Our small vertical lifts and indexing tables need a brushless servo motor with a holding brake and an absolute encoder.
It will run on the servo drives that already stand in our cabinets, at 3,000 motors a year.

1. Rating: 0.9 Nm at stall, 2.8 Nm peak, and 0.39 kW at 7,000 rpm. Rotor inertia, brake included, at most 0.35 kg cm².
2. Drive: 460 V three-phase output. It has a 24 V brake output for up to 0.75 A, a 9 V encoder supply, inputs for sine/cosine absolute feedback, and an input for a normally closed contact that must open if any phase overheats.
3. Position must stay known over at least 3,000 turns with the power off.
4. Without power the motor holds 0.9 Nm, and the held shaft turns no more than 1.5 degrees. The brake must release at 10% under voltage.
5. Machine side: 55 mm square flange, pilot 40 j6 and 2.5 mm high, four 5.8 mm holes on a 63 mm circle for M5 bolts fitted from the motor's side. Shaft end 9 j6 x 20 mm, key 3 x 3 x 14, M3 end thread.
6. Belt pull: 150 N at the middle of the shaft end, at full speed, for 20,000 hours.
7. Our power and feedback cables have M23 x 1 nuts. Both outlets must turn by hand from facing the machine to facing away.
8. Room: 230 mm long with the shaft, 110 mm high, and 60 mm wide with the outlets facing either way. Mass at most 2.3 kg.
9. Dry, dusty halls up to 40 °C, with traces of oil: IP50. A 12 x 24 x 4 shaft seal must be possible later.
10. Unit cost at most €350, and tooling at most €150,000. We are motor builders who assemble by hand at one bench.

## Design

**What the numbers ask for**

At 7,000 rpm the shaft turns at 733 rad/s, so 0.39 kW means 0.53 Nm there. The hard cases are 0.9 Nm at stall for heat, 2.8 Nm peak for the torque path, and 150 N of belt pull for the bearings. Inertia and the 55 mm flange set the proportions.

**A thin, long rotor**

Torque grows with diameter squared times length, inertia with the fourth power. A solid steel cylinder of 28 x 56 mm has 0.27 kg cm², and the brake's turning pieces add about 0.03. A 35 mm rotor of equal torque would be shorter but have 1.56 times the core's inertia, about 0.42 kg cm², which misses the limit. I take 28 mm over the band and a 50 mm stack.

Two sintered yokes carry ten neodymium magnets each. One yoke is turned over, which sets the rows 3 degrees apart. Twelve teeth and ten poles cog every 6 degrees, so the rows' main cogging cancels. At full speed a 3 g magnet pulls outward with 0.003 x 733² x 0.0125 = 20 N. A 0.2 mm glass-fibre band holds it and leaves a 0.5 mm air gap.

**A core that a needle can wind**

Separate teeth would wind more densely, but they need joining and truing to a round bore. The cost aim favours whole stamped rings with 1.6 mm slot openings, wound in place by a needle. A stack is 100 bonded sheets of 0.5 mm. Thinner sheet would lose less at the 583 Hz of full speed, but needs more strokes for each stack.

Each tooth gets 68 turns, 272 a phase. I estimate 0.93 Nm at 2 A crest and 3.0 Nm at 7 A with hot magnets. Stall heat is 3 x 1.41² x 6.7 ohms = 40 W with cold copper, and 57 W at 130 °C. The generated voltage is about 315 V at full speed, within the drive's 460 V.

Moulded insulators and film liners keep wire from steel. A ring-shaped board joins the coils in star, under potting that covers its pins by 2.8 mm.

**Holding the stator in a thin housing**

The stator housing is a 6063 extrusion: one cheap die gives its grooves and screw ports. Casting this 95 mm length would take a fourth large die out of the tooling money. Its wall is only 1.9 mm under the grooves, so a heavy shrink fit would strain it in the cold.

I use 0.02 mm of interference and retaining compound. Aluminium outgrows steel by about 0.00055 mm per degree on 50 mm, so the grip is gone some 36 degrees above room temperature. The rear potting therefore fills four pockets in the bore, 2 mm deep and 6 mm long, and keys the stator at any temperature.

Flange, rear housing and cover are A380 die castings, since their ribs, bosses and wells would take long milling. The brake housing is a short length of plain square extrusion. Three equal spigot joints, each with an O-ring, centre the body.

**Where the brake goes**

Behind the rear bearing, a worn disc would be easy to reach. But the brake takes 41 mm along the shaft, and the encoder would hang that much farther from its bearing. I put the brake ahead of the bearing, on the front of the bearing wall. The price is that a new disc is a workshop job, which also renews the rear bearing.

Six springs of about 20 N press the armature on a lining with a mean radius of 15.75 mm. Two faces at a friction of 0.4 hold 2 x 0.4 x 120 x 0.01575 = 1.5 Nm, and at 0.24 still 0.9 Nm.

The air gap is 0.2 mm: an 11 mm spacer less its 2 mm seat, the 3.8 mm armature and the 5 mm disc. Their tolerances add up to 0.07 mm at worst. The 46 ohm coil draws 0.52 A. I estimate 250 N of pull when hot and at 21.6 V, against 120 N of springs.

**Shaft and bearings**

The fixed bearing, a 6000, sits between brake and encoder, so heat growth disturbs neither. It stands 0.2 mm above its seat, so the retainer always clamps it. The front 6001 floats against a wave spring.

Belt pull acts 21.7 mm ahead of the front bearing's middle, and the bearings are 128.7 mm apart. The front one carries 150 x 150.4 / 128.7 = 175 N, the rear one 25 N. The wave spring's 40 N raise the front one's equivalent load to at most 0.56 x 175 + 2.3 x 40 = 190 N. With a rating of about 5.1 kN, its fatigue life is (5100 / 190)³ million turns, over 45,000 hours at 7,000 rpm.

The shaft is ground 42CrMo4. In the end keyway 7.15 mm is left. A round bar of that size would see 2,800 / 72 = 39 MPa of shear at peak torque. The end thread's hole raises this, but even twice as much would be low for this steel. The belt bends the shoulder at 1,500 / 72 = 21 MPa, far below the fatigue strength even if the notch triples it.

**Leads past a brake that fills the bore**

Loose wires could rub on the disc. Two stiff flat ducts, potted into the stator, carry the phase and thermal leads through notches in the brake and windows in the bearing wall to keyed sockets under the cover. The brake has a socket of its own in a third window. The phase, thermal and brake pigtails have service loops, so the rear end comes off without cutting a lead.

**What is bought**

Encoder, M23 receptacles, bearings, magnets, keys, plugs and thermal switches are bought, as tools for them would not pay at 3,000 a year. The encoder counts 4,096 turns and accepts 7 to 12 V. A spring-sheet support stops its body from turning but gives along the axis. Three switches in series lie on the coil ends, one on each phase.

**Building it at one bench**

The wound stator goes into its housing and is potted. Flange and brake housing follow. The rear housing gets its bearing, retainer and brake with the plate still loose. The rotor is pressed in while its hub enters the disc in view, and only then do the plate's screws load the springs.

This whole rear end is lowered into the stator on a guide rod, ducts first. Receptacles, earth lug, brake plug, encoder, the other plugs and cover follow. For service, the cover's four screws bare the encoder and the plugs.

**Check against the brief**

- Torque and power: not shown yet. The torque estimates pass by only 3% and 7%, so a field calculation must confirm them; winding temperature at 40 °C to be tested.
- Inertia: met, at about 0.3 kg cm².
- Drive: voltage, 0.52 A brake current, encoder supply and thermal contact met. The encoder gives sine/cosine signals; the drive's data protocol is still to be asked.
- Position: met, 4,096 turns.
- Holding torque: met by calculation while the lining's friction stays above 0.26, new or worn.
- Held play: not shown for the worst pieces. Hexagon and guides give about 1.0 of the 1.5 degrees before the hub's press fit takes up a part. The hub's flats can add 0.2; the carrier's hexagon and the guides still need limits.
- Release at 21.6 V: to be tested. By estimate it works until the gap has worn to 0.38 mm.
- Machine faces: sizes met. Centred socket heads clear the housing by about 0.2 mm, so normal M5 washers do not fit. Off-centre bolts can touch, so the housing's reliefs must grow.
- Belt pull: fatigue life met; grease life at 7,000 rpm to be worked out from the bearings' tested temperature.
- Outlets: met, M23 x 1 and 180 degrees each.
- Room: met. Length is 207.3 mm, or 209 mm with outlets to the rear; height 96.4 mm; width 55 mm, or about 56 mm with outlets to the rear.
- Mass: met by estimate, at about 2 kg.
- IP50: to be tested. The 24 mm recess takes the later shaft seal; until then the front relies on the sealed bearing.
- Unit cost and tooling: not costed; quotes and assembly time must be set against both limits before release. Extruded housings, the needle-wound core and bought units serve them.

design.py (build123d, millimetres) builds the pieces and their assembly, and ends with product, the parts list, where each made piece names the folder of its shop programs. Its other words: bodies: what moves as one, the first standing still; joins: how the copies of a body hold; joints: a tree, each at 0 in the pose drawn; after: joints that move first; holds_by: the pair that keeps a setting, or hand, or load; flexible: thin and springy; stops: copies that meet at the end of a range; springs: their two ends; cables: drawn only; order: each copy with the way it comes from, and how far; show: about six seconds of the product at work; stands: false if it is held, hung or bolted down; mounted: what a wall, door or bench holds; yearly: how many are made in a year; spec: the ratings, loads, sizes and flows of such a product; drives: what moves each axis; tools: tool points with their payload; tolerances: datums, sizes and fits that matter, by piece. Part 1 of 3:

FILE: design.py
"""Low-inertia brushless servo motor with a 55 mm flange, holding brake and multi-turn encoder.

Pieces on the motor's axis are built along z, which points to the rear, with y up.
A size that ends in _AT is a station: the distance behind the mounting face.
"""
import functools
from math import acos, atan2, cos, degrees, hypot, radians, sin, tan

from build123d import *


# ---------------------------------------------------------------- body
SQUARE, CORNER_R = 55, 4.5
HALF = SQUARE / 2
FLANGE_T, BRAKE_HOUSING_AT, REAR_HOUSING_AT, GASKET_AT, BODY_L = 9, 104, 130, 167, 187.6
LEAD_IN, EDGE = 0.5, 0.3  # chamfers on fits, and on other edges
CUT_BAND, FINE_BAND, RUN_OUT = 0.02, 0.01, 0.03  # tolerances; the bands are plus or minus

# Socket screws ISO 4762: head diameter, head height, key, pitch, clearance hole, counterbore
SCREWS = {2.5: (4.5, 2.5, 2, 0.45, 2.9, 5), 3: (5.5, 3, 2.5, 0.5, 3.4, 6)}
PITCH, CLEAR, COUNTERBORE = ({d: row[k] for d, row in SCREWS.items()} for k in (3, 4, 5))
BIG, SMALL = 3, 2.5

# The three spigot joints of the body share one size
BORE_D, SPIGOT_PLAY, SPIGOT_L, SEAT_L, PASSAGE_D = 50, 0.05, 4, 4.5, 46
SPIGOT_D = BORE_D - SPIGOT_PLAY
SEAL_CORD, SEAL_BORE, SEAL_GROOVE_D, SEAL_GROOVE_W, SEAL_LAND = 1, 48, 48.4, 1.5, 1.2  # O-ring 48 x 1
DOWEL_D, DOWEL_L, DOWEL_HOLE_L, DOWEL_SLIP_D, DOWEL_DRILL = 3, 8, 4.5, 3.2, 2.8  # ISO 2338
DOWEL_R, DOWEL_ANGLE, MIDDLE_DOWEL_ANGLE = 27.8, 240, 300

# Flange: IEC 60072 size F63, pilot 40 j6, for four M5 bolts
PILOT_D, PILOT_H, BOLT_CIRCLE, BOLT_HOLE = 40, 2.5, 63, 5.8
PILOT_LIMITS = [-0.005, 0.011]
RECESS_D, RECESS_AT, SHAFT_HOLE_D = 24, 4.5, 13  # takes the optional 12 x 24 x 4 shaft seal, whose lip runs on the shaft's step
FLANGE_SCREW_R, FLANGE_SCREW_ANGLE, FLANGE_SCREW_L, FLANGE_SINK = 27.5, 30, 12, 3.3
FRONT_HUB_D, FRONT_HUB_AT, POCKET_AT = 34, 17, 6.5
TROUGH_D, TROUGH_AT, TROUGH_RIBS, TROUGH_RIB_W, TROUGH_DRAFT = 45, 2.5, 4, 2, 3
CORED_D, CORED_AT = 3.8, 2  # four cored holes in the back; any of them takes the dowel

# Stator housing
HOUSING_L = BRAKE_HOUSING_AT - FLANGE_T
GROOVE_Y, GROOVE_W, GROOVE_DEPTH, GROOVE_ROOT_R = 9, 5, 2.5, 1
RELIEF_D, RELIEF_XY, RELIEF_L = 16, 24.8, 40
PORT_XY, PORT_D = 23.3, 2.5
STOP_D, FRONT_TAP_L, PORT_TAP_L = 49, 8, 9  # the stator's shoulder
ANCHORS, ANCHOR_AT, ANCHOR_L, ANCHOR_D, ANCHOR_DEPTH = 4, 77, 6, 16, 2  # pockets in the bore, in which the potting keys the stator

# Brake housing
BRAKE_HOUSING_L = REAR_HOUSING_AT - BRAKE_HOUSING_AT
CORNER_SCREW_L, CORNER_SINK = 30, 3.5
TIE_X, TIE_Y, TIE_SCREW_L, TIE_GRIP, TIE_TAP_L = 21.8, 17, 12, 6, 7.5

# Rear housing, from its front seam
REAR_L, PAD_CORNER_R, PAD_STOCK = GASKET_AT - REAR_HOUSING_AT, 1.5, 0.3
BRAKE_SEAT_Z, FLOOR_Z, HUB_Z, REAR_HUB_D = 3, 6.5, 14.5, 32
WALL, PAD_WALL, ROOM_R, CORE_DRAFT = 2.5, 5, 3, 2
PAD_RIB_W, PAD_RIB_Y, PAD_FILLET_R = 5, 23.2, 6  # keep the connectors' screw holes blind
BOSS_R, RETAINER_SCREW_R, WINDOW_L, SHOULDER_D = 3, 17, 4.5, 23  # the rear bearing's shoulder, whose bore also centres the brake
WING_Z, WING_SCREW_X = 13.5, 21
EARTH_SPOT, EARTH_Z = (19, 9), 10.5
COVER_SCREW_X, COVER_SCREW_Y, COVER_TAP_L, COVER_LUG_W = 17, 22.5, 6.5, 5.6
WIRE_HOLE_D, WIRE_HOLE_L = 16, 9

# Cover and gasket
GASKET_T, GASKET_GAP, GASKET_W, GASKET_HOLE = 0.5, 0.4, 3, 3
COVER_AT = GASKET_AT + GASKET_GAP
COVER_L, COVER_DRAFT, COVER_EDGE_R = BODY_L - COVER_AT, 1, 2
COVER_WALL, COVER_SCREW_L, COVER_GRIP, COVER_BOSS_W, WELL_D = 2.2, 16, 10.6, 8.4, 5.6

# ---------------------------------------------------------------- connectors: M23 x 1, right-angle, swivelling
SWIVEL_AT, SWIVEL_X, SWIVEL_RANGE, POWER_SWIVEL, FEEDBACK_SWIVEL = 149.7, 14.1, 180, 1, -4
BASE_W, BASE_HOLES, BASE_FOOT, BASE_BLOCK, BASE_H, BASE_RING_D, BASE_SCREW_L = 25.7, 19.8, 2, 9.3, 12.3, 23.5, 6
BASE_SEAL_BORE, BASE_SEAL_CORD, BASE_SEAL_DEPTH = 19, 1.5, 1.2
NECK_D, NECK_BORE, NECK_Z, ELBOW_BORE = 17, 14, 4, 18.6
ELBOW_TOP, MOUTH_Z, MOUTH_REACH = 41.4, 27, 39.6
UPRIGHT_D, BARREL_D, BARREL_REACH, ROOF_W, ELBOW_BACK = 23, 25, 22.5, 9, 12
ROOF_FALL, CAP_Y, CAP_SCREW_Y, SEAM_W = 1.2, 3, 8.5, 0.3  # the elbow's back cap
SLEEVE_RING_BORE, SLEEVE_RING_CORD, SLEEVE_COLLAR = 21, 1.5, 2  # the O-ring behind the thread, which keeps the cable's nut from shaking loose
SLEEVE_L, SLEEVE_THREAD, SLEEVE_NOSE_D, SLEEVE_NOSE_L, SLEEVE_BORE = MOUTH_REACH - BARREL_REACH, 23, 21.5, 5, 19.6
INSERT_FACE, INSERT_BACK, PIN_TAIL = 11, 22, 25  # depths behind the mouth
POWER_PIN_R = 5.6
POWER_PINS = [(POWER_PIN_R * cos(radians(a)), POWER_PIN_R * sin(radians(a))) for a in (0, 60, 120, 180)]  # D, C, B, A
BRAKE_PINS, SPARE_WAYS = [(1.9, -1), (1.9, -4.8)], [(-1.9, -1), (-1.9, -4.8), (0, 1.8)]  # F, G; E, H, L
SIGNAL_WAYS = [(-r * sin(radians(360 * k / n)), r * cos(radians(360 * k / n))) for r, n in ((6, 11), (3.1, 5), (0, 1)) for k in range(n)]
SIGNAL_PINS = [SIGNAL_WAYS[number - 1] for number in (1, 2, 3, 4, 5, 6, 11, 12, 13, 14)]

# ---------------------------------------------------------------- stator
TEETH, SHEET_T, SHEETS, STACK_AT = 12, 0.5, 100, 24
STACK_L = SHEETS * SHEET_T
STACK_END = STACK_AT + STACK_L
STATOR_D = BORE_D + 0.02  # shrunk in lightly, which spares the housing's grooves in the cold; bonded, and keyed by its potting
STATOR_BORE, TOOTH_W, SHOE_X, YOKE_X, SLOT_OPENING, PUNCH_R = 29, 3.8, 15.5, 21.7, 1.6, 0.25  # the winding needle passes the opening
PEG_R, PEG_HOLE, PEG_PLAY, PEG_L = 23.2, 1.5, 0.1, 1.5
LINER_T, LINER_PLAY, LINER_LIP = 0.2, 0.03, 3
INSULATOR_D, INSULATOR_BORE, INSULATOR_T, INSULATOR_DRAFT, SADDLE_H, SADDLE_R = 48.6, 29.2, 2.2, 0.5, 3, 0.7
GATE_FLAT_X = 23.8  # a flat on the rim keeps the gate's vestige clear of the housing's shoulder
LEDGE, LIP_W, LIP_H, BACK_W, BACK_T, BACK_H, POST_W, POST_H = 0.05, 5.6, 4.7, 8.6, 2, 6, 1.7, 9
TERMINAL_D, TERMINAL_PLAY, TERMINAL_L, TERMINAL_SUNK, TERMINAL_SIDE, WRAP_L = 0.8, 0.04, 8, 2.4, 2.5, 1.2
TURNS, WIRE_D, COIL_GAP, COIL_END_GAP = 68, 0.335, 0.25, 0.35  # from the winding to the steel beside it, and to shoe and yoke
BOARD_T, BOARD_D, BOARD_BORE, TERMINAL_HOLE, PHASE_HOLE, SWITCH_HOLE = 1.6, 48.2, 29.4, 1, 1.1, 1.2
BOARD_AT = STACK_END + POST_H
SWITCH_W, SWITCH_L, SWITCH_T, SWITCH_X, SWITCH_TEETH, SWITCH_LINK_D, SWITCH_LINK_R, SWITCH_LINK_Z = 4, 6.5, 2.4, 18.4, (5, 7, 9), 1, 19.8, 6.6
FRONT_POTTING_L, REAR_POTTING_L = 6.5, 14.4

# Two stiff ducts carry the stator's leads past brake and bearing wall, to keyed sockets under the cover
DUCT_R, PHASE_DUCT, THERMAL_DUCT, DUCT_W, DUCT_T, DUCT_WALL, DUCT_PLAY = 20.4, 300, 240, 10, 4, 1, 0.6
JACK_AT, JACK_L, JACK_PITCH, JACK_TAIL_L, JACK_WALL, JACK_DEPTH, JACK_PLUG_L = 158, 10, 3, 3, 0.8, 5, 4
DUCT_AT = BOARD_AT + BOARD_T
BRAKE_JACK, BRAKE_JACK_W, BRAKE_JACK_SUNK = 60, 7, 2

# ---------------------------------------------------------------- rotor
# Shaft end 9 j6 x 20 (IEC 60072) with a key DIN 6885 3 x 3 x 14 and an M3 end thread
TIP_AT, STEP_AT, END_D, STEP_D, END_TAP_L = -19.7, 0.3, 9, 11.92, 9
END_LIMITS = [-0.002, 0.007]
KEY_W, KEY_L, KEY_FLOOR, KEY_ANGLE = 3, 14, 7.15, 140
KEYWAY_W = KEY_W - 0.02  # P9
# Bearings 6001 and 6000: bore, outside, width, inner ring's outside, shields' inside
BALL_D, SHIELD_T = 4.76, 0.8
FRONT_BEARING, REAR_BEARING, BEARING_GRIP, BEARING_PLAY = (12, 28, 8, 17.1, 17.7), (10, 26, 8, 15.1, 15.7), 0.01, 0.01
BEARING_PROUD = 0.2  # more than the bearing's width varies, so that the retainer always clamps it
SHOULDER_Z = HUB_Z + BEARING_PROUD - REAR_BEARING[2]
FRONT_BEARING_AT, REAR_BEARING_AT = 8, REAR_HOUSING_AT + SHOULDER_Z
COLLAR_D, CORE_D, CORE_PLAY, WAIST_D, HUB_BORE, HUB_GRIP, TAIL_SHAFT_D = 16, 14, 0.03, 13.6, 12, 0.03, 11.8
CORE_KEY_L, CORE_KEYWAY, KEY_DEPTH, KEY_PLAY = 36, 8.4, 1.8, 0.04  # DIN 6885
CLIP_GROOVE_D, CLIP_GROOVE_W, CLIP_T, SHAFT_END_AT = 9.6, 1.1, 1, 151  # DIN 471 10 x 1
TAPER_D, TAPER_L, TAPER, CENTRE_TAP_L = 6.5, 4.5, 1 / 3, 12  # the encoder's 1:3 socket
POLES, ROWS, SKEW, ROTOR_FLAT_R, MAGNET_T, MAGNET_W, MAGNET_CROWN_R = 10, 2, 3, 11.3, 2.5, 7, 12
ROW_L, ROTOR_D, BAND_T, BAND_LAP, END_RING_T = STACK_L / ROWS, 28, 0.2, 2, 3
MAGNET_L = ROW_L - 0.4  # nothing bears on a magnet's ends
BALANCE_D, BALANCE_R, BALANCE_HOLES = 2, 10.5, 6
WAVE_OUT, WAVE_IN, WAVE_T, WAVES = 27.5, 22, 0.3, 3
RETAINER_T, RETAINER_D, RETAINER_BORE, RETAINER_LOBE_R, RETAINER_SCREW_L = 2, 29, 22, 3.2, 8

# ---------------------------------------------------------------- brake
BRAKE_D, BRAKE_BORE, BRAKE_L, BRAKE_SPIGOT_D, BRAKE_SPIGOT_L = 45, 12.5, 29, SHOULDER_D - 0.04, 2
BRAKE_AT = REAR_HOUSING_AT + BRAKE_SEAT_Z - BRAKE_L
MOUNT_R, MOUNT_ANGLES, BRAKE_SCREW_L, BRAKE_TAP_L = 19.8, (120, 210, 330), 8, 6  # uneven, so it fits one way only
COIL_IN, COIL_OUT, COIL_DEPTH, COIL_SUNK, LEAD_SLOT_R, LEAD_SLOT_L = 24, 34.2, 24.5, 0.5, 15.5, 7
LEAD_SLOT_W, LEAD_SLOT_CORNER_R, JACK_PLAY = 5.5, 2, 0.1  # narrower than the socket, which stands on the ledges beside it
COIL_PLAY, BRAKE_TURNS, BRAKE_WIRE_D = 0.4, 1440, 0.25  # 46 ohms
NOTCH_W, NOTCH_R, NOTCH_CORNER_R = 11, 17.9, 2.5  # the ducts pass here
SPRINGS, SPRING_R, SPRING_WIRE, SPRING_D, SPRING_FREE, SPRING_COILS, SPRING_HOLE, SPRING_DEPTH = 6, 9.1, 0.6, 3.6, 18.5, 13, 3.8, 13
AIR_GAP, ARMATURE_T, DISC_T, PLATE_T, PLATE_BORE, PLATE_SCREW_L, PLATE_TAP_L = 0.2, 3.8, 5, 2.8, 26, 20, 9
GUIDE_D, GUIDE_PLAY, SPACER_BORE, SPACER_SUNK, SPACER_LEAD, SPACER_ANGLE = 4, 0.06, 2.7, 2, 0.2, 90
SPACER_D, SPACER_L = GUIDE_D - GUIDE_PLAY, SPACER_SUNK + AIR_GAP + ARMATURE_T + DISC_T
DISC_D, DISC_BORE, CARRIER_T, CARRIER_D, SCALLOPS, SCALLOP_R, WEAR_ROOM = 35, 28, 2, 32.4, 8, 2, 0.5
HUB_AF, HUB_PLAY, HUB_D, HUB_L, HUB_END_D, HUB_NECK_L, HUB_LEAD, HUB_KEY_L, HUB_KEYWAY = 19, 0.07, 21.4, 10, 18, 4, 1, 8, 7.4  # the press fit takes up part of the play
DISC_AT = BRAKE_AT + SPACER_SUNK - SPACER_L
HUB_AT = DISC_AT + DISC_T - WEAR_ROOM - HUB_L

# ---------------------------------------------------------------- encoder
ENCODER_AT, ENCODER_D, ENCODER_L, ENCODER_SHAFT_D, CENTRE_SCREW_L, CENTRE_HEAD_Z = 153.5, 36, 30, 8, 40, 27
NOSE_D, NOSE_L, FLATS_AF, FLATS_Z = 32, 4, 34, 12
SOCKET_ANGLE, SOCKET_R, SOCKET_Z, PLUG_W, PLUG_T, PLUG_L, PLUG_PITCH, PLUG_GRIP = 135, 19.8, 23.5, 10.6, 2.6, 6, 1.25, 0.05
SUPPORT_T, SUPPORT_D, SUPPORT_BORE, SUPPORT_GAP, SUPPORT_SCREW_Z, SUPPORT_SCREW_L, ARM_END_Z = 0.3, 29, 22, 2, 8, 4, 11.5
WING_W, WING_LEG_X, WING_END_X, WING_BEND_R, WING_SLOT, WING_SCREW_L = 8, 17, 23.7, 1.2, 1.6, 5
WING_DROP = ENCODER_AT - SUPPORT_GAP - REAR_HOUSING_AT - WING_Z
LUG_T, LUG_D, LUG_REACH, LUG_ANGLE, LUG_H, EARTH_SCREW_L = 0.6, 6, 5, 90, 6, 6
EARTH_WASHER = (6, 3.2, 0.5)  # DIN 6798, as pressed flat

# Leads, over their FEP insulation: 0.5 mm2 for phases and earth, 0.25 for the brake, 0.14 for signals
POWER_LEAD, BRAKE_LEAD, SIGNAL_LEAD, LEAD_BEND = 1.4, 1, 0.8, 3.2
# The pigtails' service loops: the station where each turns, the spot where it runs forward, and the station where it rises
PHASE_LOOPS = [(179.5, (21.5, -6), 156), (178, (20, -9.5), 157), (177.5, (21.5, -14.5), 152.5)]
THERMAL_LOOPS = [(175, (-21.5, -5), 146.5), (182.5, (-20, -14), 154)]
BRAKE_LOOPS = [(158, (16.5, 12), 146), (153.5, (14.5, 9), 141)]
LOOP_RISE, RISE_AT = 12, 151.2

UP = (Align.CENTER, Align.CENTER, Align.MIN)
DOWN = (Align.CENTER, Align.CENTER, Align.MAX)


def polar(r, angle):
    return (r * cos(radians(angle)), r * sin(radians(angle)))


def circle_of(r, count, first=0):
    return [polar(r, first + 360 * k / count) for k in range(count)]


def corners(x, y):
    return [(x, y), (-x, y), (-x, -y), (x, -y)]


def spun(x, y, angle):
    return (x * cos(radians(angle)) - y * sin(radians(angle)), x * sin(radians(angle)) + y * cos(radians(angle)))


def level(z, spots):
    return [(x, y, z) for x, y in spots]


BOLT_SPOTS = circle_of(BOLT_CIRCLE / 2, 4, 45)
DOWEL_SPOT, MIDDLE_DOWEL_SPOT = polar(DOWEL_R, DOWEL_ANGLE), polar(DOWEL_R, MIDDLE_DOWEL_ANGLE)
ANCHOR_SPOTS = circle_of(BORE_D / 2 + ANCHOR_DEPTH - ANCHOR_D / 2, ANCHORS, 45)
FLANGE_SCREW_SPOTS = circle_of(FLANGE_SCREW_R, 4, FLANGE_SCREW_ANGLE)
PORT_SPOTS, RELIEF_SPOTS = corners(PORT_XY, PORT_XY), corners(RELIEF_XY, RELIEF_XY)
TIE_SPOTS, COVER_SPOTS = corners(TIE_X, TIE_Y), corners(COVER_SCREW_X, COVER_SCREW_Y)
MOUNT_SPOTS, SPACER_SPOTS = [polar(MOUNT_R, angle) for angle in MOUNT_ANGLES], circle_of(MOUNT_R, 3, SPACER_ANGLE)
SPRING_SPOTS, RETAINER_SPOTS, WING_SPOTS = circle_of(SPRING_R, SPRINGS), circle_of(RETAINER_SCREW_R, 2, 90), circle_of(WING_SCREW_X, 2)
DUCTS = (PHASE_DUCT, THERMAL_DUCT)
WINDOWS = [*[(angle, DUCT_W + DUCT_PLAY) for angle in DUCTS], (BRAKE_JACK, BRAKE_JACK_W + DUCT_PLAY)]  # angle and width
BASE_SPOTS = corners(BASE_HOLES / 2, BASE_HOLES / 2)
PAD_SPOTS = [(side * SWIVEL_X, SWIVEL_AT - REAR_HOUSING_AT) for side in (1, -1)]  # x and z
PAD_SCREW_SPOTS = [(x + dx, z + dz) for x, z in PAD_SPOTS for dx, dz in BASE_SPOTS]
PAD_TAP_L = BASE_SCREW_L - BASE_FOOT + 1.5 * PITCH[BIG]


def half_section(*points):
    """A half section through (diameter, z) points, to be revolved about z."""
    with BuildSketch(Plane.XZ) as section:
        with BuildLine():
            Polyline(*[(d / 2, z) for d, z in points], close=True)
        make_face()
    return section.sketch


def holes(spots, d, start, end):
    """Plain holes along z between two levels."""
    with Locations(*level(min(start, end), spots)):
        Cylinder(d / 2, abs(end - start), align=UP, mode=Mode.SUBTRACT)


def drill_depth(d, thread_l):
    """How deep the tap drill's full diameter goes under a blind thread."""
    return thread_l + 2 * PITCH[d]


def tapped(spots, d, start, thread_l, plane=Plane.XY):
    """Blind tapped holes from a level of the plane, along its z (thread_l > 0) or against it."""
    way, core = (1 if thread_l > 0 else -1), d - PITCH[d]
    with Locations(*[plane * Pos(x, y, start) * Rot(90 - 90 * way, 0, 0) for x, y in spots]):
        Cylinder(d / 2, abs(thread_l), align=UP, mode=Mode.SUBTRACT)
        Cylinder(core / 2, drill_depth(d, abs(thread_l)), align=UP, mode=Mode.SUBTRACT)


def dowel_hole(spot, start, way):
    """Reamed, with the drilled hole running on beyond."""
    holes([spot], DOWEL_D, start, start + way * DOWEL_HOLE_L)
    holes([spot], DOWEL_DRILL, start, start + way * (DOWEL_HOLE_L + 1))


def spigot(root, way):
    """The outside of a spigot from its root to its tip, without the O-ring's groove."""
    return [(SPIGOT_D, root), (SPIGOT_D, root + way * (SPIGOT_L - LEAD_IN)), (SPIGOT_D - 2 * LEAD_IN, root + way * SPIGOT_L)]


def seal_groove(root, way):
    near, far = root + way * SEAL_LAND, root + way * (SEAL_LAND + SEAL_GROOVE_W)
    return half_section((SEAL_GROOVE_D, near), (BORE_D + 1, near), (BORE_D + 1, far), (SEAL_GROOVE_D, far))


# ---------------------------------------------------------------- flange, housings and cover
FLANGE_FRONT = [(RECESS_D + 2 * EDGE, -PILOT_H), (PILOT_D - 2 * LEAD_IN, -PILOT_H), (PILOT_D, LEAD_IN - PILOT_H), (PILOT_D, 0)]
FLANGE_RECESS = [(RECESS_D + 2 * EDGE, -PILOT_H), (RECESS_D, EDGE - PILOT_H), (RECESS_D, RECESS_AT), (SHAFT_HOLE_D, RECESS_AT)]
POCKET_D = FRONT_BEARING[1] + BEARING_PLAY
FLANGE_POCKET = [(POCKET_D + 2 * LEAD_IN, FRONT_HUB_AT), (POCKET_D, FRONT_HUB_AT - LEAD_IN), (POCKET_D, POCKET_AT), (SHAFT_HOLE_D, POCKET_AT)]


def flange_trough():
    """The cored room between the bearing's hub and the spigot, less its ribs."""
    lean, top, rib_top = tan(radians(TROUGH_DRAFT)), FRONT_HUB_AT + 1, FLANGE_T + SPIGOT_L - 1
    inner, outer, depth = FRONT_HUB_D / 2, TROUGH_D / 2, top - TROUGH_AT
    with BuildPart() as trough:
        revolve(Plane.XZ * rounded_outline([(inner, top, 0), (inner + lean * depth, TROUGH_AT, 1), (outer - lean * depth, TROUGH_AT, 1), (outer, top, 0)]), Axis.Z)
        for start, end in zip(circle_of(inner - 2, TROUGH_RIBS), circle_of(outer + 2, TROUGH_RIBS)):
            rib(start, end, TROUGH_RIB_W, TROUGH_AT - 1, rib_top, TROUGH_DRAFT)
    return trough.part


def flange_cored_holes():
    depth, slope = FLANGE_T + 1 - CORED_AT, tan(radians(CORE_DRAFT))
    with BuildPart() as pins:
        with Locations(*level(CORED_AT, circle_of(DOWEL_R, 4, DOWEL_ANGLE))):
            Cone(CORED_D / 2 - (FLANGE_T - CORED_AT) * slope, CORED_D / 2 + slope, depth, align=UP)
        fillet(pins.edges().group_by(Axis.Z)[0], 0.8)
    return pins.part


def make_flange():
    with BuildPart() as flange:
        with BuildSketch():
            RectangleRounded(SQUARE, SQUARE, CORNER_R)
        extrude(amount=FLANGE_T)
        revolve(half_section((0, -PILOT_H), *FLANGE_FRONT[1:], (0, 0)), Axis.Z)  # pilot
        revolve(half_section((0, FLANGE_T), *spigot(FLANGE_T, 1), (0, FLANGE_T + SPIGOT_L)), Axis.Z)
        Cylinder(FRONT_HUB_D / 2 + 1, FRONT_HUB_AT, align=UP)
        add(flange_trough(), mode=Mode.SUBTRACT)
        revolve(seal_groove(FLANGE_T, 1), Axis.Z, mode=Mode.SUBTRACT)
        revolve(half_section((0, -PILOT_H), *FLANGE_RECESS, *FLANGE_POCKET[::-1], (0, FRONT_HUB_AT)), Axis.Z, mode=Mode.SUBTRACT)
        holes(BOLT_SPOTS, BOLT_HOLE, 0, FLANGE_T)
        holes(FLANGE_SCREW_SPOTS, CLEAR[BIG], 0, FLANGE_T)
        holes(FLANGE_SCREW_SPOTS, COUNTERBORE[BIG], 0, FLANGE_SINK)
        add(flange_cored_holes(), mode=Mode.SUBTRACT)
    return flange.part


def housing_outline():
    """The extrusion's outline as (x, y, corner radius), anticlockwise: two V-grooves in each side."""
    side = [(HALF, -HALF, CORNER_R)]
    for y in (-GROOVE_Y, GROOVE_Y):
        side += [(HALF, y - GROOVE_W / 2, 0), (HALF - GROOVE_DEPTH, y, GROOVE_ROOT_R), (HALF, y + GROOVE_W / 2, 0)]
    side.append((HALF, HALF, CORNER_R))
    return side + [(-x, -y, r) for x, y, r in side]


def rounded_outline(outline):
    """A sketch through (x, y, corner radius) points."""
    with BuildSketch() as sketch:
        Polygon(*[(x, y) for x, y, _ in outline], align=None)
        for radius in sorted({r for *_, r in outline if r}):
            fillet([v for v in sketch.vertices() if any(r == radius and hypot(v.X - x, v.Y - y) < 1e-6 for x, y, r in outline)], radius)
    return sketch.sketch


STOP_Z = STACK_AT - FLANGE_T
HOUSING_FRONT_BORE = [(BORE_D + 2 * EDGE, 0), (BORE_D, LEAD_IN), (BORE_D, SEAT_L), (STOP_D, SEAT_L)]
HOUSING_REAR_BORE = [(BORE_D + 2 * EDGE, HOUSING_L), (BORE_D, HOUSING_L - LEAD_IN), (BORE_D, STOP_Z), (STOP_D, STOP_Z)]


def anchor_plan():
    """Crescents that reach from the bore into the housing's thick corners."""
    with BuildSketch() as plan:
        with Locations(*ANCHOR_SPOTS):
            Circle(ANCHOR_D / 2)
        Circle(STOP_D / 2, mode=Mode.SUBTRACT)
    return plan.sketch


def make_stator_housing():
    with BuildPart() as housing:
        extrude(rounded_outline(housing_outline()), amount=HOUSING_L)
        holes(PORT_SPOTS, PORT_D, 0, HOUSING_L)  # screw ports
        revolve(half_section((0, 0), *HOUSING_FRONT_BORE, *HOUSING_REAR_BORE[::-1], (0, HOUSING_L)), Axis.Z, mode=Mode.SUBTRACT)
        extrude(Plane.XY.offset(ANCHOR_AT - FLANGE_T) * anchor_plan(), amount=ANCHOR_L, mode=Mode.SUBTRACT)
        holes(RELIEF_SPOTS, RELIEF_D, 0, RELIEF_L)  # room for the mounting bolts and their key
        tapped(FLANGE_SCREW_SPOTS, BIG, 0, FRONT_TAP_L)
        holes(PORT_SPOTS, BIG, HOUSING_L, HOUSING_L - PORT_TAP_L)
        dowel_hole(DOWEL_SPOT, 0, 1)
        dowel_hole(MIDDLE_DOWEL_SPOT, HOUSING_L, -1)
    return housing.part


BRAKE_HOUSING_SEAT = [(BORE_D + 2 * EDGE, BRAKE_HOUSING_L), (BORE_D, BRAKE_HOUSING_L - LEAD_IN), (BORE_D, BRAKE_HOUSING_L - SEAT_L), (PASSAGE_D, BRAKE_HOUSING_L - SEAT_L)]
BRAKE_HOUSING_MOUTH = [(PASSAGE_D + 2 * EDGE, -SPIGOT_L), (PASSAGE_D, EDGE - SPIGOT_L)]


def make_brake_housing():
    with BuildPart() as housing:
        with BuildSketch():
            RectangleRounded(SQUARE, SQUARE, CORNER_R)
        extrude(amount=BRAKE_HOUSING_L)
        revolve(half_section((0, 0), *spigot(0, -1), (0, -SPIGOT_L)), Axis.Z)
        revolve(seal_groove(0, -1), Axis.Z, mode=Mode.SUBTRACT)
        revolve(half_section((0, -SPIGOT_L), *BRAKE_HOUSING_MOUTH, *BRAKE_HOUSING_SEAT[::-1], (0, BRAKE_HOUSING_L)), Axis.Z, mode=Mode.SUBTRACT)
        holes(PORT_SPOTS, CLEAR[BIG], 0, BRAKE_HOUSING_L)
        holes(PORT_SPOTS, COUNTERBORE[BIG], BRAKE_HOUSING_L, BRAKE_HOUSING_L - CORNER_SINK)
        tapped(TIE_SPOTS, BIG, BRAKE_HOUSING_L, -TIE_TAP_L)
        holes([MIDDLE_DOWEL_SPOT], DOWEL_SLIP_D, 0, DOWEL_HOLE_L)
        dowel_hole(DOWEL_SPOT, BRAKE_HOUSING_L, -1)
    return housing.part


def rear_outline():
    """The rear housing as cast: tight upper corners widen the connectors' pad, which has stock."""
    top = HALF + PAD_STOCK
    return rounded_outline([(HALF, -HALF, CORNER_R), (HALF, top, PAD_CORNER_R), (-HALF, top, PAD_CORNER_R), (-HALF, -HALF, CORNER_R)])


def post(spot, r, foot, top, draft=CORE_DRAFT):
    """A cast boss of radius r at its top."""
    with Locations((*spot, min(foot, top))):
        wide = r + abs(top - foot) * tan(radians(draft))
        Cone(*((wide, r) if top > foot else (r, wide)), abs(top - foot), align=UP, mode=Mode.SUBTRACT)


def rib(start, end, width, foot, top, draft=CORE_DRAFT):
    """A cast rib with round ends, between two spots."""
    with BuildSketch(Plane.XY.offset(top), mode=Mode.PRIVATE) as plan:
        with Locations(Pos((start[0] + end[0]) / 2, (start[1] + end[1]) / 2) * Rot(0, 0, degrees(atan2(end[1] - start[1], end[0] - start[0])))):
            SlotCenterToCenter(hypot(end[0] - start[0], end[1] - start[1]), width)
    extrude(plan.sketch, amount=foot - top, taper=-draft, mode=Mode.SUBTRACT)


def encoder_room(stock=0.0):
    """The cored room of the rear housing, less its hub, bosses and ribs; stock stays on the hub."""
    inner, pad, under = HALF - WALL, HALF - PAD_WALL, FLOOR_Z - 1
    with BuildPart() as room:
        mouth = rounded_outline([(inner, -inner, ROOM_R), (inner, pad, PAD_FILLET_R), (-inner, pad, PAD_FILLET_R), (-inner, -inner, ROOM_R)])
        extrude(Plane.XY.offset(REAR_L + 1) * mouth, amount=FLOOR_Z - REAR_L - 1, taper=CORE_DRAFT)
        fillet(room.edges().group_by(Axis.Z)[0], 0.5)
        post((0, 0), REAR_HUB_D / 2, under, HUB_Z + stock)
        for spot in RETAINER_SPOTS:
            post(spot, BOSS_R, under, HUB_Z + stock)
        for x, y in COVER_SPOTS:
            rib((x, y), (x, y * 1.2), COVER_LUG_W, under, REAR_L + 2, COVER_DRAFT)
        for x in (SWIVEL_X - BASE_HOLES / 2, BASE_HOLES / 2 - SWIVEL_X):
            rib((x, PAD_RIB_Y), (x, HALF), PAD_RIB_W, under, REAR_L + 2, COVER_DRAFT)
        for x, y in WING_SPOTS:
            rib((x * 0.7, y), (x * 1.2, y), 2 * BOSS_R - 1, under, WING_Z)
        for side in (1, -1):
            rib((0, side * REAR_HUB_D / 2), (0, side * HALF), WALL + 1, under, WING_Z)
        post(EARTH_SPOT, BOSS_R, under, EARTH_Z)
    return room.part


REAR_SEAT_D = REAR_BEARING[1] + BEARING_PLAY
REAR_BORE = [*BRAKE_HOUSING_MOUTH, (PASSAGE_D, BRAKE_SEAT_Z), (SHOULDER_D + 2 * EDGE, BRAKE_SEAT_Z), (SHOULDER_D, BRAKE_SEAT_Z + EDGE)]
PAD = Plane((0, HALF, 0), x_dir=(1, 0, 0), z_dir=(0, -1, 0))  # its y runs along the piece's z


def make_rear_housing():
    with BuildPart() as housing:
        extrude(rear_outline(), amount=REAR_L)
        split(bisect_by=PAD, keep=Keep.TOP)  # the pad is faced
        add(encoder_room(), mode=Mode.SUBTRACT)
        revolve(half_section((0, 0), *spigot(0, -1), (0, -SPIGOT_L)), Axis.Z)
        revolve(seal_groove(0, -1), Axis.Z, mode=Mode.SUBTRACT)
        bore = [*REAR_BORE, (SHOULDER_D, SHOULDER_Z), (REAR_SEAT_D, SHOULDER_Z), (REAR_SEAT_D, HUB_Z - EDGE), (REAR_SEAT_D + 2 * EDGE, HUB_Z)]
        revolve(half_section((0, -SPIGOT_L), *bore, (0, HUB_Z)), Axis.Z, mode=Mode.SUBTRACT)
        with BuildSketch(Plane.XY.offset(BRAKE_SEAT_Z)):
            for angle, width in WINDOWS:
                with PolarLocations(DUCT_R, 1, angle):
                    SlotOverall(width, DUCT_T + DUCT_PLAY, rotation=90)
        extrude(amount=WINDOW_L, mode=Mode.SUBTRACT)
        holes(TIE_SPOTS + MOUNT_SPOTS, CLEAR[BIG], 0, TIE_GRIP)
        holes(TIE_SPOTS + MOUNT_SPOTS, COUNTERBORE[BIG], TIE_GRIP, REAR_L)
        holes(RETAINER_SPOTS, SMALL, BRAKE_SEAT_Z, HUB_Z)
        holes(WING_SPOTS, SMALL, BRAKE_SEAT_Z, WING_Z)
        holes([EARTH_SPOT], BIG, BRAKE_SEAT_Z, EARTH_Z)
        tapped(COVER_SPOTS, SMALL, REAR_L, -COVER_TAP_L)
        holes([DOWEL_SPOT], DOWEL_SLIP_D, 0, DOWEL_HOLE_L)
        tapped(PAD_SCREW_SPOTS, BIG, 0, PAD_TAP_L, PAD)
        with Locations(*[PAD * Pos(*spot) for spot in PAD_SPOTS]):
            Cylinder(WIRE_HOLE_D / 2, WIRE_HOLE_L, align=UP, mode=Mode.SUBTRACT)
    return housing.part


def cover_outside(stock=0.0):
    """The cover's outer body; stock lengthens it at the rim."""
    with BuildPart() as body:
        with BuildSketch():
            RectangleRounded(SQUARE, SQUARE, CORNER_R)
        extrude(amount=COVER_L, taper=COVER_DRAFT)
        fillet(body.edges().group_by(Axis.Z)[-1], COVER_EDGE_R)
        if stock:
            extrude(body.faces().sort_by(Axis.Z)[0], amount=stock, taper=-COVER_DRAFT)
    return body.part


def cover_room():
    """The room in the cover, between its four screw bosses."""
    inner, roof = SQUARE - 2 * WALL, COVER_L - COVER_WALL
    with BuildPart() as room:
        with BuildSketch(Plane.XY.offset(-1)):
            RectangleRounded(inner, inner, ROOM_R)
        extrude(amount=roof + 1, taper=CORE_DRAFT)
        fillet(room.edges().group_by(Axis.Z)[-1], 1)
        for x, y in COVER_SPOTS:
            rib((x, y), (x, y * 1.5), COVER_BOSS_W, COVER_L, -2)
    return room.part


def cover_wells():
    """The cored wells for the screw heads."""
    depth = COVER_L + 1 - COVER_GRIP
    with BuildPart() as wells:
        with Locations(*level(COVER_GRIP, COVER_SPOTS)):
            Cone(WELL_D / 2, WELL_D / 2 + depth * tan(radians(CORE_DRAFT)), depth, align=UP)
        fillet(wells.edges().group_by(Axis.Z)[0], 0.5)
    return wells.part


def cover_holes():
    """The screw holes, cored from the rim."""
    depth = COVER_GRIP + 1
    with BuildPart() as pins:
        with Locations(*level(COVER_GRIP, COVER_SPOTS)):
            Cone(CLEAR[SMALL] / 2 + depth * tan(radians(CORE_DRAFT)), CLEAR[SMALL] / 2, depth, align=DOWN)
    return pins.part


def make_cover():
    with BuildPart() as cover:
        add(cover_outside())
        add(cover_room(), mode=Mode.SUBTRACT)
        add(cover_wells(), mode=Mode.SUBTRACT)
        add(cover_holes(), mode=Mode.SUBTRACT)
    return cover.part


GASKET_SQUARE = SQUARE - 0.2


def gasket_window():
    inner, ear_x, ear_y = GASKET_SQUARE / 2 - GASKET_W, COVER_SCREW_X - 4.5, COVER_SCREW_Y - 4.5
    quarter = [(inner, ear_y, 1.5), (ear_x, ear_y, 3.5), (ear_x, inner, 1.5)]
    half = quarter + [(-x, y, r) for x, y, r in quarter[::-1]]
    return half + [(-x, -y, r) for x, y, r in half]


def make_cover_gasket():
    """As cut; the cover squeezes it by a fifth."""
    with BuildPart() as gasket:
        with BuildSketch():
            RectangleRounded(GASKET_SQUARE, GASKET_SQUARE, CORNER_R)
        extrude(amount=GASKET_T)
        extrude(rounded_outline(gasket_window()), amount=GASKET_T, mode=Mode.SUBTRACT)
        holes(COVER_SPOTS, GASKET_HOLE, 0, GASKET_T)
    return gasket.part


# ---------------------------------------------------------------- connectors (bought): z up, the mouth toward -y
def make_connector_base():
    with BuildPart() as base:
        with BuildSketch():
            RectangleRounded(BASE_W, BASE_W, (BASE_W - BASE_HOLES) / 2)
        extrude(amount=BASE_BLOCK)
        chamfer(base.edges().group_by(Axis.Z)[-1], LEAD_IN)
        Cylinder(BASE_RING_D / 2, BASE_H, align=UP)
        with BuildSketch(Plane.XY.offset(BASE_FOOT)):  # scallops for the screw heads
            with GridLocations(BASE_HOLES + 6, BASE_HOLES + 6, 2, 2):
                RectangleRounded(12.2, 12.2, 3.1)
        extrude(amount=BASE_H, mode=Mode.SUBTRACT)
        Cylinder(WIRE_HOLE_D / 2 - 0.1, 1.5, align=DOWN)  # pilot
        holes([(0, 0)], NECK_BORE, -1.5, BASE_H)
        holes([(0, 0)], NECK_D + 0.1, NECK_Z, BASE_H)
        holes(BASE_SPOTS, CLEAR[BIG] - 0.2, 0, BASE_FOOT)
        wide = BASE_SEAL_BORE + 2.6 * BASE_SEAL_CORD
        revolve(half_section((BASE_SEAL_BORE, 0), (wide, 0), (wide, BASE_SEAL_DEPTH), (BASE_SEAL_BORE, BASE_SEAL_DEPTH)), Axis.Z, mode=Mode.SUBTRACT)
    return base.part


def cap_seam():
    """The seam round the elbow's back cap: up each side of the upright, and swept round its back at the foot."""
    foot, knee = BASE_H + 1.5, BASE_H + 8
    with BuildPart() as seam:
        with BuildSketch(Plane.YZ):
            with BuildLine() as path:
                sweep_back = TangentArc((CAP_Y, knee), (ELBOW_BACK, foot), tangent=(0, -1))
                Line((CAP_Y, MOUTH_Z + 5), sweep_back @ 0)
            trace(path.line, SEAM_W)
        extrude(amount=BARREL_D, both=True)
        Cylinder(UPRIGHT_D / 2 - SEAM_W, ELBOW_TOP, align=UP, mode=Mode.SUBTRACT)
    return seam.part


def make_connector_elbow():
    r, rise = BARREL_D / 2, ELBOW_TOP - MOUTH_Z
    eaves = degrees(atan2(rise, ROOF_W / 2) - acos(r / hypot(rise, ROOF_W / 2)))  # where the roof's slopes leave the barrel
    eave_x, eave_z = polar(r, eaves)
    front = Plane.XZ.offset(BARREL_REACH).shift_origin((0, -BARREL_REACH, MOUTH_Z))
    with BuildPart() as elbow:
        with BuildSketch(front):  # barrel with its gabled roof
            Circle(r)
            Polygon((eave_x, eave_z), (ROOF_W / 2, rise), (-ROOF_W / 2, rise), (-eave_x, eave_z), align=None)
        extrude(amount=-BARREL_REACH - ELBOW_BACK)
        with BuildSketch():  # rounded back, slim enough for a key to pass to the base's screws
            Circle(ELBOW_BACK)
            Polygon((ELBOW_BACK, 0), (-ELBOW_BACK, 0), (-r - 1, -BARREL_REACH), (r + 1, -BARREL_REACH), align=None)
        extrude(amount=ELBOW_TOP, mode=Mode.INTERSECT)
        with BuildSketch(Plane.YZ):  # the crease that sweeps down from the back to the throat
            with BuildLine():
                sweep_down = ThreePointArc((ELBOW_BACK, MOUTH_Z + 8), (2, MOUTH_Z - 5), (-13, MOUTH_Z - r))
                Polyline(sweep_down @ 1, (-13, 0), (ELBOW_BACK, 0), sweep_down @ 0)
            make_face()
            Polygon((CAP_Y, ELBOW_TOP), (ELBOW_BACK, ELBOW_TOP - ROOF_FALL), (ELBOW_BACK, ELBOW_TOP), align=None)
        extrude(amount=BARREL_D, both=True, mode=Mode.SUBTRACT)
        with BuildSketch(Plane.YZ):  # bevel round the front
            Polygon((-BARREL_REACH, MOUTH_Z + r - 0.4), (-BARREL_REACH + 3, MOUTH_Z + r + 2.6), (-BARREL_REACH, MOUTH_Z + r + 2.6), align=None)
        revolve(axis=Axis((0, 0, MOUTH_Z), (0, 1, 0)), mode=Mode.SUBTRACT)
        revolve(half_section((0, NECK_Z), (NECK_D, NECK_Z), (NECK_D, BASE_H), (UPRIGHT_D - 1, BASE_H), (UPRIGHT_D, BASE_H + 0.5),
                             (UPRIGHT_D, MOUTH_Z + 5), (UPRIGHT_D - 8, MOUTH_Z + 9), (0, MOUTH_Z + 9)), Axis.Z)
        for side in (1, -1):  # three flutes along each slope, and a finger flat on each side
            for share, back in ((0.2, 8), (0.47, 7), (0.74, 5)):
                x, z = eave_x + (ROOF_W / 2 - eave_x) * share, eave_z + (rise - eave_z) * share
                with Locations(Pos(side * x, 3.5 - BARREL_REACH, MOUTH_Z + z) * Rot(-90, 0, 0)):
                    Cylinder(0.45, BARREL_REACH - 3.5 + back, align=UP, mode=Mode.SUBTRACT)
            with Locations((side * r, -10, MOUTH_Z)):
                Box(3.2, 6, BARREL_D, mode=Mode.SUBTRACT)
            for angle in (-18, 0, 18):  # short flutes in front of the flat
                x, z = polar(r, angle)
                with Locations(Pos(side * x, 1 - BARREL_REACH, MOUTH_Z + z) * Rot(-90, 0, 0)):
                    Cylinder(0.3, 7, align=UP, mode=Mode.SUBTRACT)
        add(cap_seam(), mode=Mode.SUBTRACT)
        with BuildSketch(Plane.XY.offset(ELBOW_TOP)):  # the screw of the back cap
            with Locations((0, CAP_SCREW_Y)):
                Circle(2.6)
                Circle(2.1, mode=Mode.SUBTRACT)
                RegularPolygon(1.2, 6)
        extrude(amount=-ROOF_FALL - 1, mode=Mode.SUBTRACT)
        holes([(0, 0)], NECK_BORE, NECK_Z, MOUTH_Z)
        holes([(0, 0)], ELBOW_BORE - 1, BASE_H + 2, MOUTH_Z + 7)
        with BuildSketch(front):
            Circle(ELBOW_BORE / 2)
        extrude(amount=-BARREL_REACH - 2, mode=Mode.SUBTRACT)
    return elbow.part


def make_connector_sleeve():
    """Along z from the mouth inward, as are inserts and pins: M23 x 1, with four flats for the quick lock."""
    collar = SLEEVE_L - SLEEVE_COLLAR
    thread_end = collar - SLEEVE_RING_CORD - 0.1
    with BuildPart() as sleeve:
        revolve(half_section((SLEEVE_BORE + 0.4, 0), (SLEEVE_NOSE_D - 0.4, 0), (SLEEVE_NOSE_D, 0.3), (SLEEVE_NOSE_D, SLEEVE_NOSE_L),
                             (SLEEVE_THREAD, SLEEVE_NOSE_L + 0.6), (SLEEVE_THREAD, thread_end), (SLEEVE_RING_BORE, thread_end),
                             (SLEEVE_RING_BORE, collar), (SLEEVE_THREAD + 0.6, collar), (SLEEVE_THREAD + 0.6, SLEEVE_L),
                             (ELBOW_BORE, SLEEVE_L), (ELBOW_BORE, INSERT_BACK), (ELBOW_BORE - 2, INSERT_BACK), (ELBOW_BORE - 2, INSERT_FACE + 2),
                             (SLEEVE_BORE, INSERT_FACE + 2), (SLEEVE_BORE, 0.3)), Axis.Z)
        for z in range(SLEEVE_NOSE_L + 1, int(thread_end)):
            revolve(half_section((SLEEVE_THREAD, z), (SLEEVE_THREAD - 1, z + 0.35), (SLEEVE_THREAD, z + 0.7)), Axis.Z, mode=Mode.SUBTRACT)
        with PolarLocations(SLEEVE_NOSE_D / 2 + 1.05, 4, 45):
            Box(2, 4, thread_end, align=UP, mode=Mode.SUBTRACT)
    return sleeve.part


def insert_block():
    return half_section((0, INSERT_FACE), (SLEEVE_BORE, INSERT_FACE), (SLEEVE_BORE, INSERT_FACE + 2), (ELBOW_BORE - 2, INSERT_FACE + 2), (ELBOW_BORE - 2, INSERT_BACK), (0, INSERT_BACK))


def make_power_insert():
    with BuildPart() as insert:
        revolve(insert_block(), Axis.Z)
        revolve(half_section((SLEEVE_BORE - 2.6, 0.3), (SLEEVE_BORE, 0.3), (SLEEVE_BORE, INSERT_FACE), (SLEEVE_BORE - 2.6, INSERT_FACE)), Axis.Z)  # shroud
        with Locations(*[Rot(0, 0, a) * Pos(SLEEVE_BORE / 2 - 1.6, 0) for a in (30, 90, 150, 225, 315)]):  # keying slots
            Box(1.8, 2.6, INSERT_FACE, align=UP, mode=Mode.SUBTRACT)
        with Locations(*level(INSERT_FACE, BRAKE_PINS + SPARE_WAYS)):
            Cylinder(1.3, 2, align=DOWN)
        holes(POWER_PINS, 2, 0, INSERT_BACK)
        holes(BRAKE_PINS + SPARE_WAYS, 1, 0, INSERT_BACK)
    return insert.part


def make_feedback_insert():
    with BuildPart() as insert:
        revolve(insert_block(), Axis.Z)
        with Locations((0, 0, INSERT_FACE)):
            Cylinder(8, 1.5, align=DOWN)
        with Locations((0, SLEEVE_BORE / 2 - 1.2, INSERT_FACE)):  # key
            Box(1.6, 2.2, 8, align=DOWN)
        holes(SIGNAL_WAYS, 1, 0, INSERT_BACK)
    return insert.part


def make_pin(d, tip):
    """A crimp contact whose round tip lies so far behind the mouth."""
    with BuildPart() as pin:
        with Locations((0, 0, tip)):
            Cylinder(d / 2, INSERT_BACK - tip, align=UP)
        fillet(pin.edges().sort_by(Axis.Z)[0], 0.45 * d)
        with Locations((0, 0, INSERT_BACK)):
            Cylinder(d / 2 + 0.3, PIN_TAIL - INSERT_BACK, align=UP)
    return pin.part


# ---------------------------------------------------------------- standard parts
@functools.cache
def make_screw(d, length):
    head_d, head_h, key = SCREWS[d][:3]
    with BuildPart() as screw:
        revolve(half_section((0, -length), (0.76 * d, -length), (d, 0.12 * d - length), (d, 0), (head_d, 0), (head_d, 0.9 * head_h), (head_d - 0.17 * d, head_h), (0, head_h)), Axis.Z)
        with BuildSketch(Plane.XY.offset(head_h)):
            RegularPolygon(key / 2, 6, major_radius=False)
        extrude(amount=-0.55 * head_h, mode=Mode.SUBTRACT)
    return screw.part


def make_ring(outer, inner, length, edge=0.0):
    with BuildPart() as ring:
        Cylinder(outer / 2, length, align=UP)
        if edge:
            chamfer(ring.edges().filter_by(GeomType.CIRCLE), edge)
        if inner:
            Hole(inner / 2)
    return ring.part


def make_inner_ring(bore, outside, width, shoulder, _):
    with BuildPart() as ring:
        Cylinder(shoulder / 2, width, align=UP)
        Hole(bore / 2)
        with Locations((0, 0, width / 2)):
            Torus((bore + outside) / 4, BALL_D / 2 + 0.02, mode=Mode.SUBTRACT)
    return ring.part


def make_outer_ring(bore, outside, width, shoulder, inside):
    land = bore + outside - shoulder
    with BuildPart() as ring:
        add(make_ring(outside, inside, width, EDGE))
        revolve(half_section((shoulder, SHIELD_T), (land, SHIELD_T), (land, width - SHIELD_T), (shoulder, width - SHIELD_T)), Axis.Z, mode=Mode.SUBTRACT)
        with Locations((0, 0, width / 2)):
            Torus((bore + outside) / 4, BALL_D / 2)
    return ring.part


def make_o_ring(bore, cord):
    with BuildPart() as ring:
        Torus((bore + cord) / 2, cord / 2)
    return ring.part


def make_key(length, round_ends, width=KEY_W):
    """DIN 6885, along z and standing on y = 0: the far end is round, the near one round or square."""
    with BuildPart() as key:
        with BuildSketch(Plane.XZ):
            with Locations((0, length / 2)):
                SlotOverall(length, width, rotation=90)
            if round_ends == 1:
                Rectangle(width, length / 2, align=(Align.CENTER, Align.MIN))
        extrude(amount=-KEY_W)
        if round_ends == 1:
            chamfer(key.edges().filter_by(Axis.X).group_by(Axis.Y)[-1].sort_by(Axis.Z)[0], EDGE)
    return key.part


# ---------------------------------------------------------------- rotor
FRONT_SEAT_D, REAR_JOURNAL_D = FRONT_BEARING[0] + BEARING_GRIP, REAR_BEARING[0] + BEARING_GRIP
CORE_SEAT_D, HUB_SEAT_D = CORE_D - CORE_PLAY, HUB_BORE + HUB_GRIP
COLLAR_AT, CORE_AT, CORE_END = FRONT_BEARING_AT + FRONT_BEARING[2], STACK_AT - END_RING_T, STACK_END + END_RING_T
CLIP_AT = REAR_BEARING_AT + REAR_BEARING[2]

SHAFT_FRONT = [(END_D - 2 * LEAD_IN, TIP_AT), (END_D, TIP_AT + LEAD_IN), (END_D, STEP_AT), (STEP_D - 2 * EDGE, STEP_AT), (STEP_D, STEP_AT + EDGE),
               (STEP_D, FRONT_BEARING_AT - 1), (FRONT_SEAT_D, FRONT_BEARING_AT - LEAD_IN), (FRONT_SEAT_D, COLLAR_AT), (COLLAR_D - 2 * EDGE, COLLAR_AT),
               (COLLAR_D, COLLAR_AT + EDGE), (COLLAR_D, CORE_AT)]
SHAFT_REAR = [(REAR_JOURNAL_D - 2 * LEAD_IN, SHAFT_END_AT), (REAR_JOURNAL_D, SHAFT_END_AT - LEAD_IN), (REAR_JOURNAL_D, REAR_BEARING_AT), (TAIL_SHAFT_D, REAR_BEARING_AT),
              (TAIL_SHAFT_D, HUB_AT + HUB_L + 1), (HUB_SEAT_D, HUB_AT + HUB_L), (HUB_SEAT_D, HUB_AT), (WAIST_D, HUB_AT),
              (WAIST_D, CORE_END + 1), (CORE_SEAT_D, CORE_END), (CORE_SEAT_D, CORE_AT), (COLLAR_D, CORE_AT)]
SOCKET = [(TAPER_D, SHAFT_END_AT), (TAPER_D - TAPER * TAPER_L, SHAFT_END_AT - TAPER_L)]
KEY_Y, HUB_KEY_Y, HUB_KEY_AT = KEY_FLOOR - END_D / 2, HUB_BORE / 2 - KEY_DEPTH, HUB_AT + (HUB_L - HUB_KEY_L) / 2
CORE_KEY_Y, CORE_KEY_AT = CORE_D / 2 - KEY_DEPTH, STACK_AT + (STACK_L - CORE_KEY_L) / 2
CENTRE_SINK_D = 4.2  # countersink of the end thread


def make_shaft():
    """Its z are stations. The keyways look to +y."""
    with BuildPart() as shaft:
        revolve(half_section((0, TIP_AT), *SHAFT_FRONT, *SHAFT_REAR[-2::-1], *SOCKET, (0, SHAFT_END_AT - TAPER_L)), Axis.Z)
        revolve(half_section((CLIP_GROOVE_D, CLIP_AT), (COLLAR_D, CLIP_AT), (COLLAR_D, CLIP_AT + CLIP_GROOVE_W), (CLIP_GROOVE_D, CLIP_AT + CLIP_GROOVE_W)), Axis.Z, mode=Mode.SUBTRACT)
        tapped([(0, 0)], BIG, TIP_AT, END_TAP_L)
        revolve(half_section((0, TIP_AT), (CENTRE_SINK_D, TIP_AT), (0, TIP_AT + CENTRE_SINK_D / 2 / tan(radians(30)))), Axis.Z, mode=Mode.SUBTRACT)
        tapped([(0, 0)], BIG, SHAFT_END_AT, -CENTRE_TAP_L)
        with Locations((0, KEY_Y, TIP_AT)):
            add(make_key(KEY_L, 1, KEYWAY_W), mode=Mode.SUBTRACT)
        with Locations((0, CORE_KEY_Y, CORE_KEY_AT)):
            add(make_key(CORE_KEY_L, 2, KEYWAY_W), mode=Mode.SUBTRACT)
        with Locations((0, HUB_KEY_Y, HUB_KEY_AT)):
            add(make_key(HUB_KEY_L, 2, KEYWAY_W), mode=Mode.SUBTRACT)
    return shaft.part


POLE_ANGLES = [(k + 0.5) * 360 / POLES + SKEW / 2 for k in range(POLES)]  # from the keyway; the second yoke is turned over, which skews the rows


def rotor_yoke_outline():
    return [(*polar(ROTOR_FLAT_R / cos(radians(180 / POLES)), angle + 180 / POLES), 0.5) for angle in POLE_ANGLES]


def rotor_yoke_keyway():
    return rounded_outline([(0, -(KEY_W + KEY_PLAY) / 2, 0), (CORE_KEYWAY, -(KEY_W + KEY_PLAY) / 2, 0.2), (CORE_KEYWAY, (KEY_W + KEY_PLAY) / 2, 0.2), (0, (KEY_W + KEY_PLAY) / 2, 0)])


def make_rotor_yoke():
    """Slides on the shaft and is bonded there; the key carries the torque."""
    with BuildPart() as yoke:
        extrude(rounded_outline(rotor_yoke_outline()), amount=ROW_L)
        Hole(CORE_D / 2)
        chamfer(yoke.edges().filter_by(GeomType.CIRCLE).filter_by(lambda e: abs(e.radius - CORE_D / 2) < 0.01), EDGE)
        extrude(rotor_yoke_keyway(), amount=ROW_L, mode=Mode.SUBTRACT)
    return yoke.part


def make_magnet():
    """Bread-loaf section, on a flat toward +x; z = 0 is the end of its yoke."""
    with BuildPart() as magnet:
        with BuildSketch(Plane.XY.offset((ROW_L - MAGNET_L) / 2)):
            with Locations((ROTOR_FLAT_R + MAGNET_T - MAGNET_CROWN_R, 0)):
                Circle(MAGNET_CROWN_R)
            with Locations((ROTOR_FLAT_R + MAGNET_T, 0)):
                Rectangle(2 * MAGNET_T, MAGNET_W, mode=Mode.INTERSECT)
        extrude(amount=MAGNET_L)
    return magnet.part


END_RING_D = ROTOR_D - 2 * BAND_T - 0.04
BALANCE_SPOTS = circle_of(BALANCE_R, BALANCE_HOLES)


def make_end_ring():
    """Flanks the magnets; its holes take balancing putty."""
    with BuildPart() as ring:
        Cylinder(END_RING_D / 2, END_RING_T, align=UP)
        Hole(CORE_D / 2)
        chamfer(ring.edges().filter_by(GeomType.CIRCLE), EDGE)
        holes(BALANCE_SPOTS, BALANCE_D, 0, END_RING_T)
    return ring.part


def make_wave_spring():
    """As fitted between the pocket's floor and the front bearing's outer ring."""
    lift = (FRONT_BEARING_AT - POCKET_AT - WAVE_T) / 2
    rims = [Edge.make_spline([(*polar(d / 2, a), lift * (1 + cos(radians(WAVES * a)))) for a in range(0, 360, 10)], periodic=True) for d in (WAVE_IN, WAVE_OUT)]
    with BuildPart() as spring:
        add(Solid.extrude(Face.make_surface_from_curves(*rims), (0, 0, WAVE_T)))
    return spring.part


def make_circlip():
    with BuildPart() as clip:
        with BuildSketch():
            with Locations((0, -0.4)):
                Circle(CLIP_GROOVE_D / 2 + 1.4)
            with GridLocations(3.6, 1, 2, 1), Locations((0, CLIP_GROOVE_D / 2 + 1.2)):
                Circle(1.5)
                Circle(0.6, mode=Mode.SUBTRACT)
            Circle(CLIP_GROOVE_D / 2, mode=Mode.SUBTRACT)
            Rectangle(1, CLIP_GROOVE_D, align=(Align.CENTER, Align.MIN), mode=Mode.SUBTRACT)
        extrude(amount=CLIP_T)
    return clip.part


def make_retainer():
    with BuildPart() as retainer:
        with BuildSketch() as plan:
            Circle(RETAINER_D / 2)
            SlotCenterToCenter(2 * RETAINER_SCREW_R, 2 * RETAINER_LOBE_R, rotation=90)
            fillet(plan.vertices().filter_by(lambda v: abs(hypot(v.X, v.Y) - RETAINER_D / 2) < 0.01 and abs(v.Y) > 0.01), 1.5)
            Circle(RETAINER_BORE / 2, mode=Mode.SUBTRACT)
        extrude(amount=RETAINER_T)
        holes(RETAINER_SPOTS, CLEAR[SMALL], 0, RETAINER_T)
    return retainer.part


# ---------------------------------------------------------------- stator: one core with open slots, needle-wound in pairs of teeth
TOOTH_PITCH, PAIRS = 360 / TEETH, TEETH // 2
HALF_PITCH = TOOTH_PITCH / 2
SLOT_SLOPE, SLOT_COS = tan(radians(HALF_PITCH)), cos(radians(HALF_PITCH))
SLOT_ANGLES = [k * TOOTH_PITCH for k in range(TEETH)]
TOOTH_ANGLES, PAIR_ANGLES = [angle + HALF_PITCH for angle in SLOT_ANGLES], SLOT_ANGLES[1::2]
PEG_SPOTS = circle_of(PEG_R, 2, TOOTH_ANGLES[0])
TERMINAL_X = YOKE_X + BACK_T / 2
PAIR_SIDES = (-1, 1)  # the first and the second tooth of a pair
PAIR_TERMINALS = [spun(TERMINAL_X, -side * TERMINAL_SIDE, side * HALF_PITCH) for side in PAIR_SIDES]
TERMINAL_SPOTS = [spun(x, y, angle) for angle in PAIR_ANGLES for x, y in PAIR_TERMINALS]


def lane_edge(x, margin=0.0):
    """How far the needle's lane lies from a tooth's middle, at x along the tooth."""
    return x * SLOT_SLOPE - (SLOT_OPENING / 2 + margin) / SLOT_COS


def slot_corners(end_x, inset=0.0, margin=0.0):
    """Round a slot that points to +x, inset from the steel: from end_x on the lane's edge past shoe, flank and yoke to the other edge."""
    shoe, flank, yoke = SHOE_X + inset, TOOTH_W / 2 + inset, YOKE_X - inset
    side = [spun(x, y, -HALF_PITCH) for x, y in ((shoe, lane_edge(shoe, margin)), (shoe, flank), (yoke, flank))]
    side.insert(0, (end_x, side[0][1]))
    return [*side, (yoke / SLOT_COS, 0), *[(x, -y) for x, y in side[::-1]]]


def slot_outline():
    first, *rounded, last = slot_corners(STATOR_BORE / 2 - 1.5)
    return [(*first, 0), *[(x, y, PUNCH_R) for x, y in rounded], (*last, 0)]


def slotted_ring(outside, bore):
    slot = rounded_outline(slot_outline())
    with BuildSketch() as ring:
        Circle(outside / 2)
        Circle(bore / 2, mode=Mode.SUBTRACT)
        with PolarLocations(0, TEETH):
            add(slot, mode=Mode.SUBTRACT)
    return ring.sketch


def make_stator_lamination():
    with BuildPart() as sheet:
        extrude(slotted_ring(STATOR_D, STATOR_BORE), amount=SHEET_T)
        holes(PEG_SPOTS, PEG_HOLE, 0, SHEET_T)
    return sheet.part
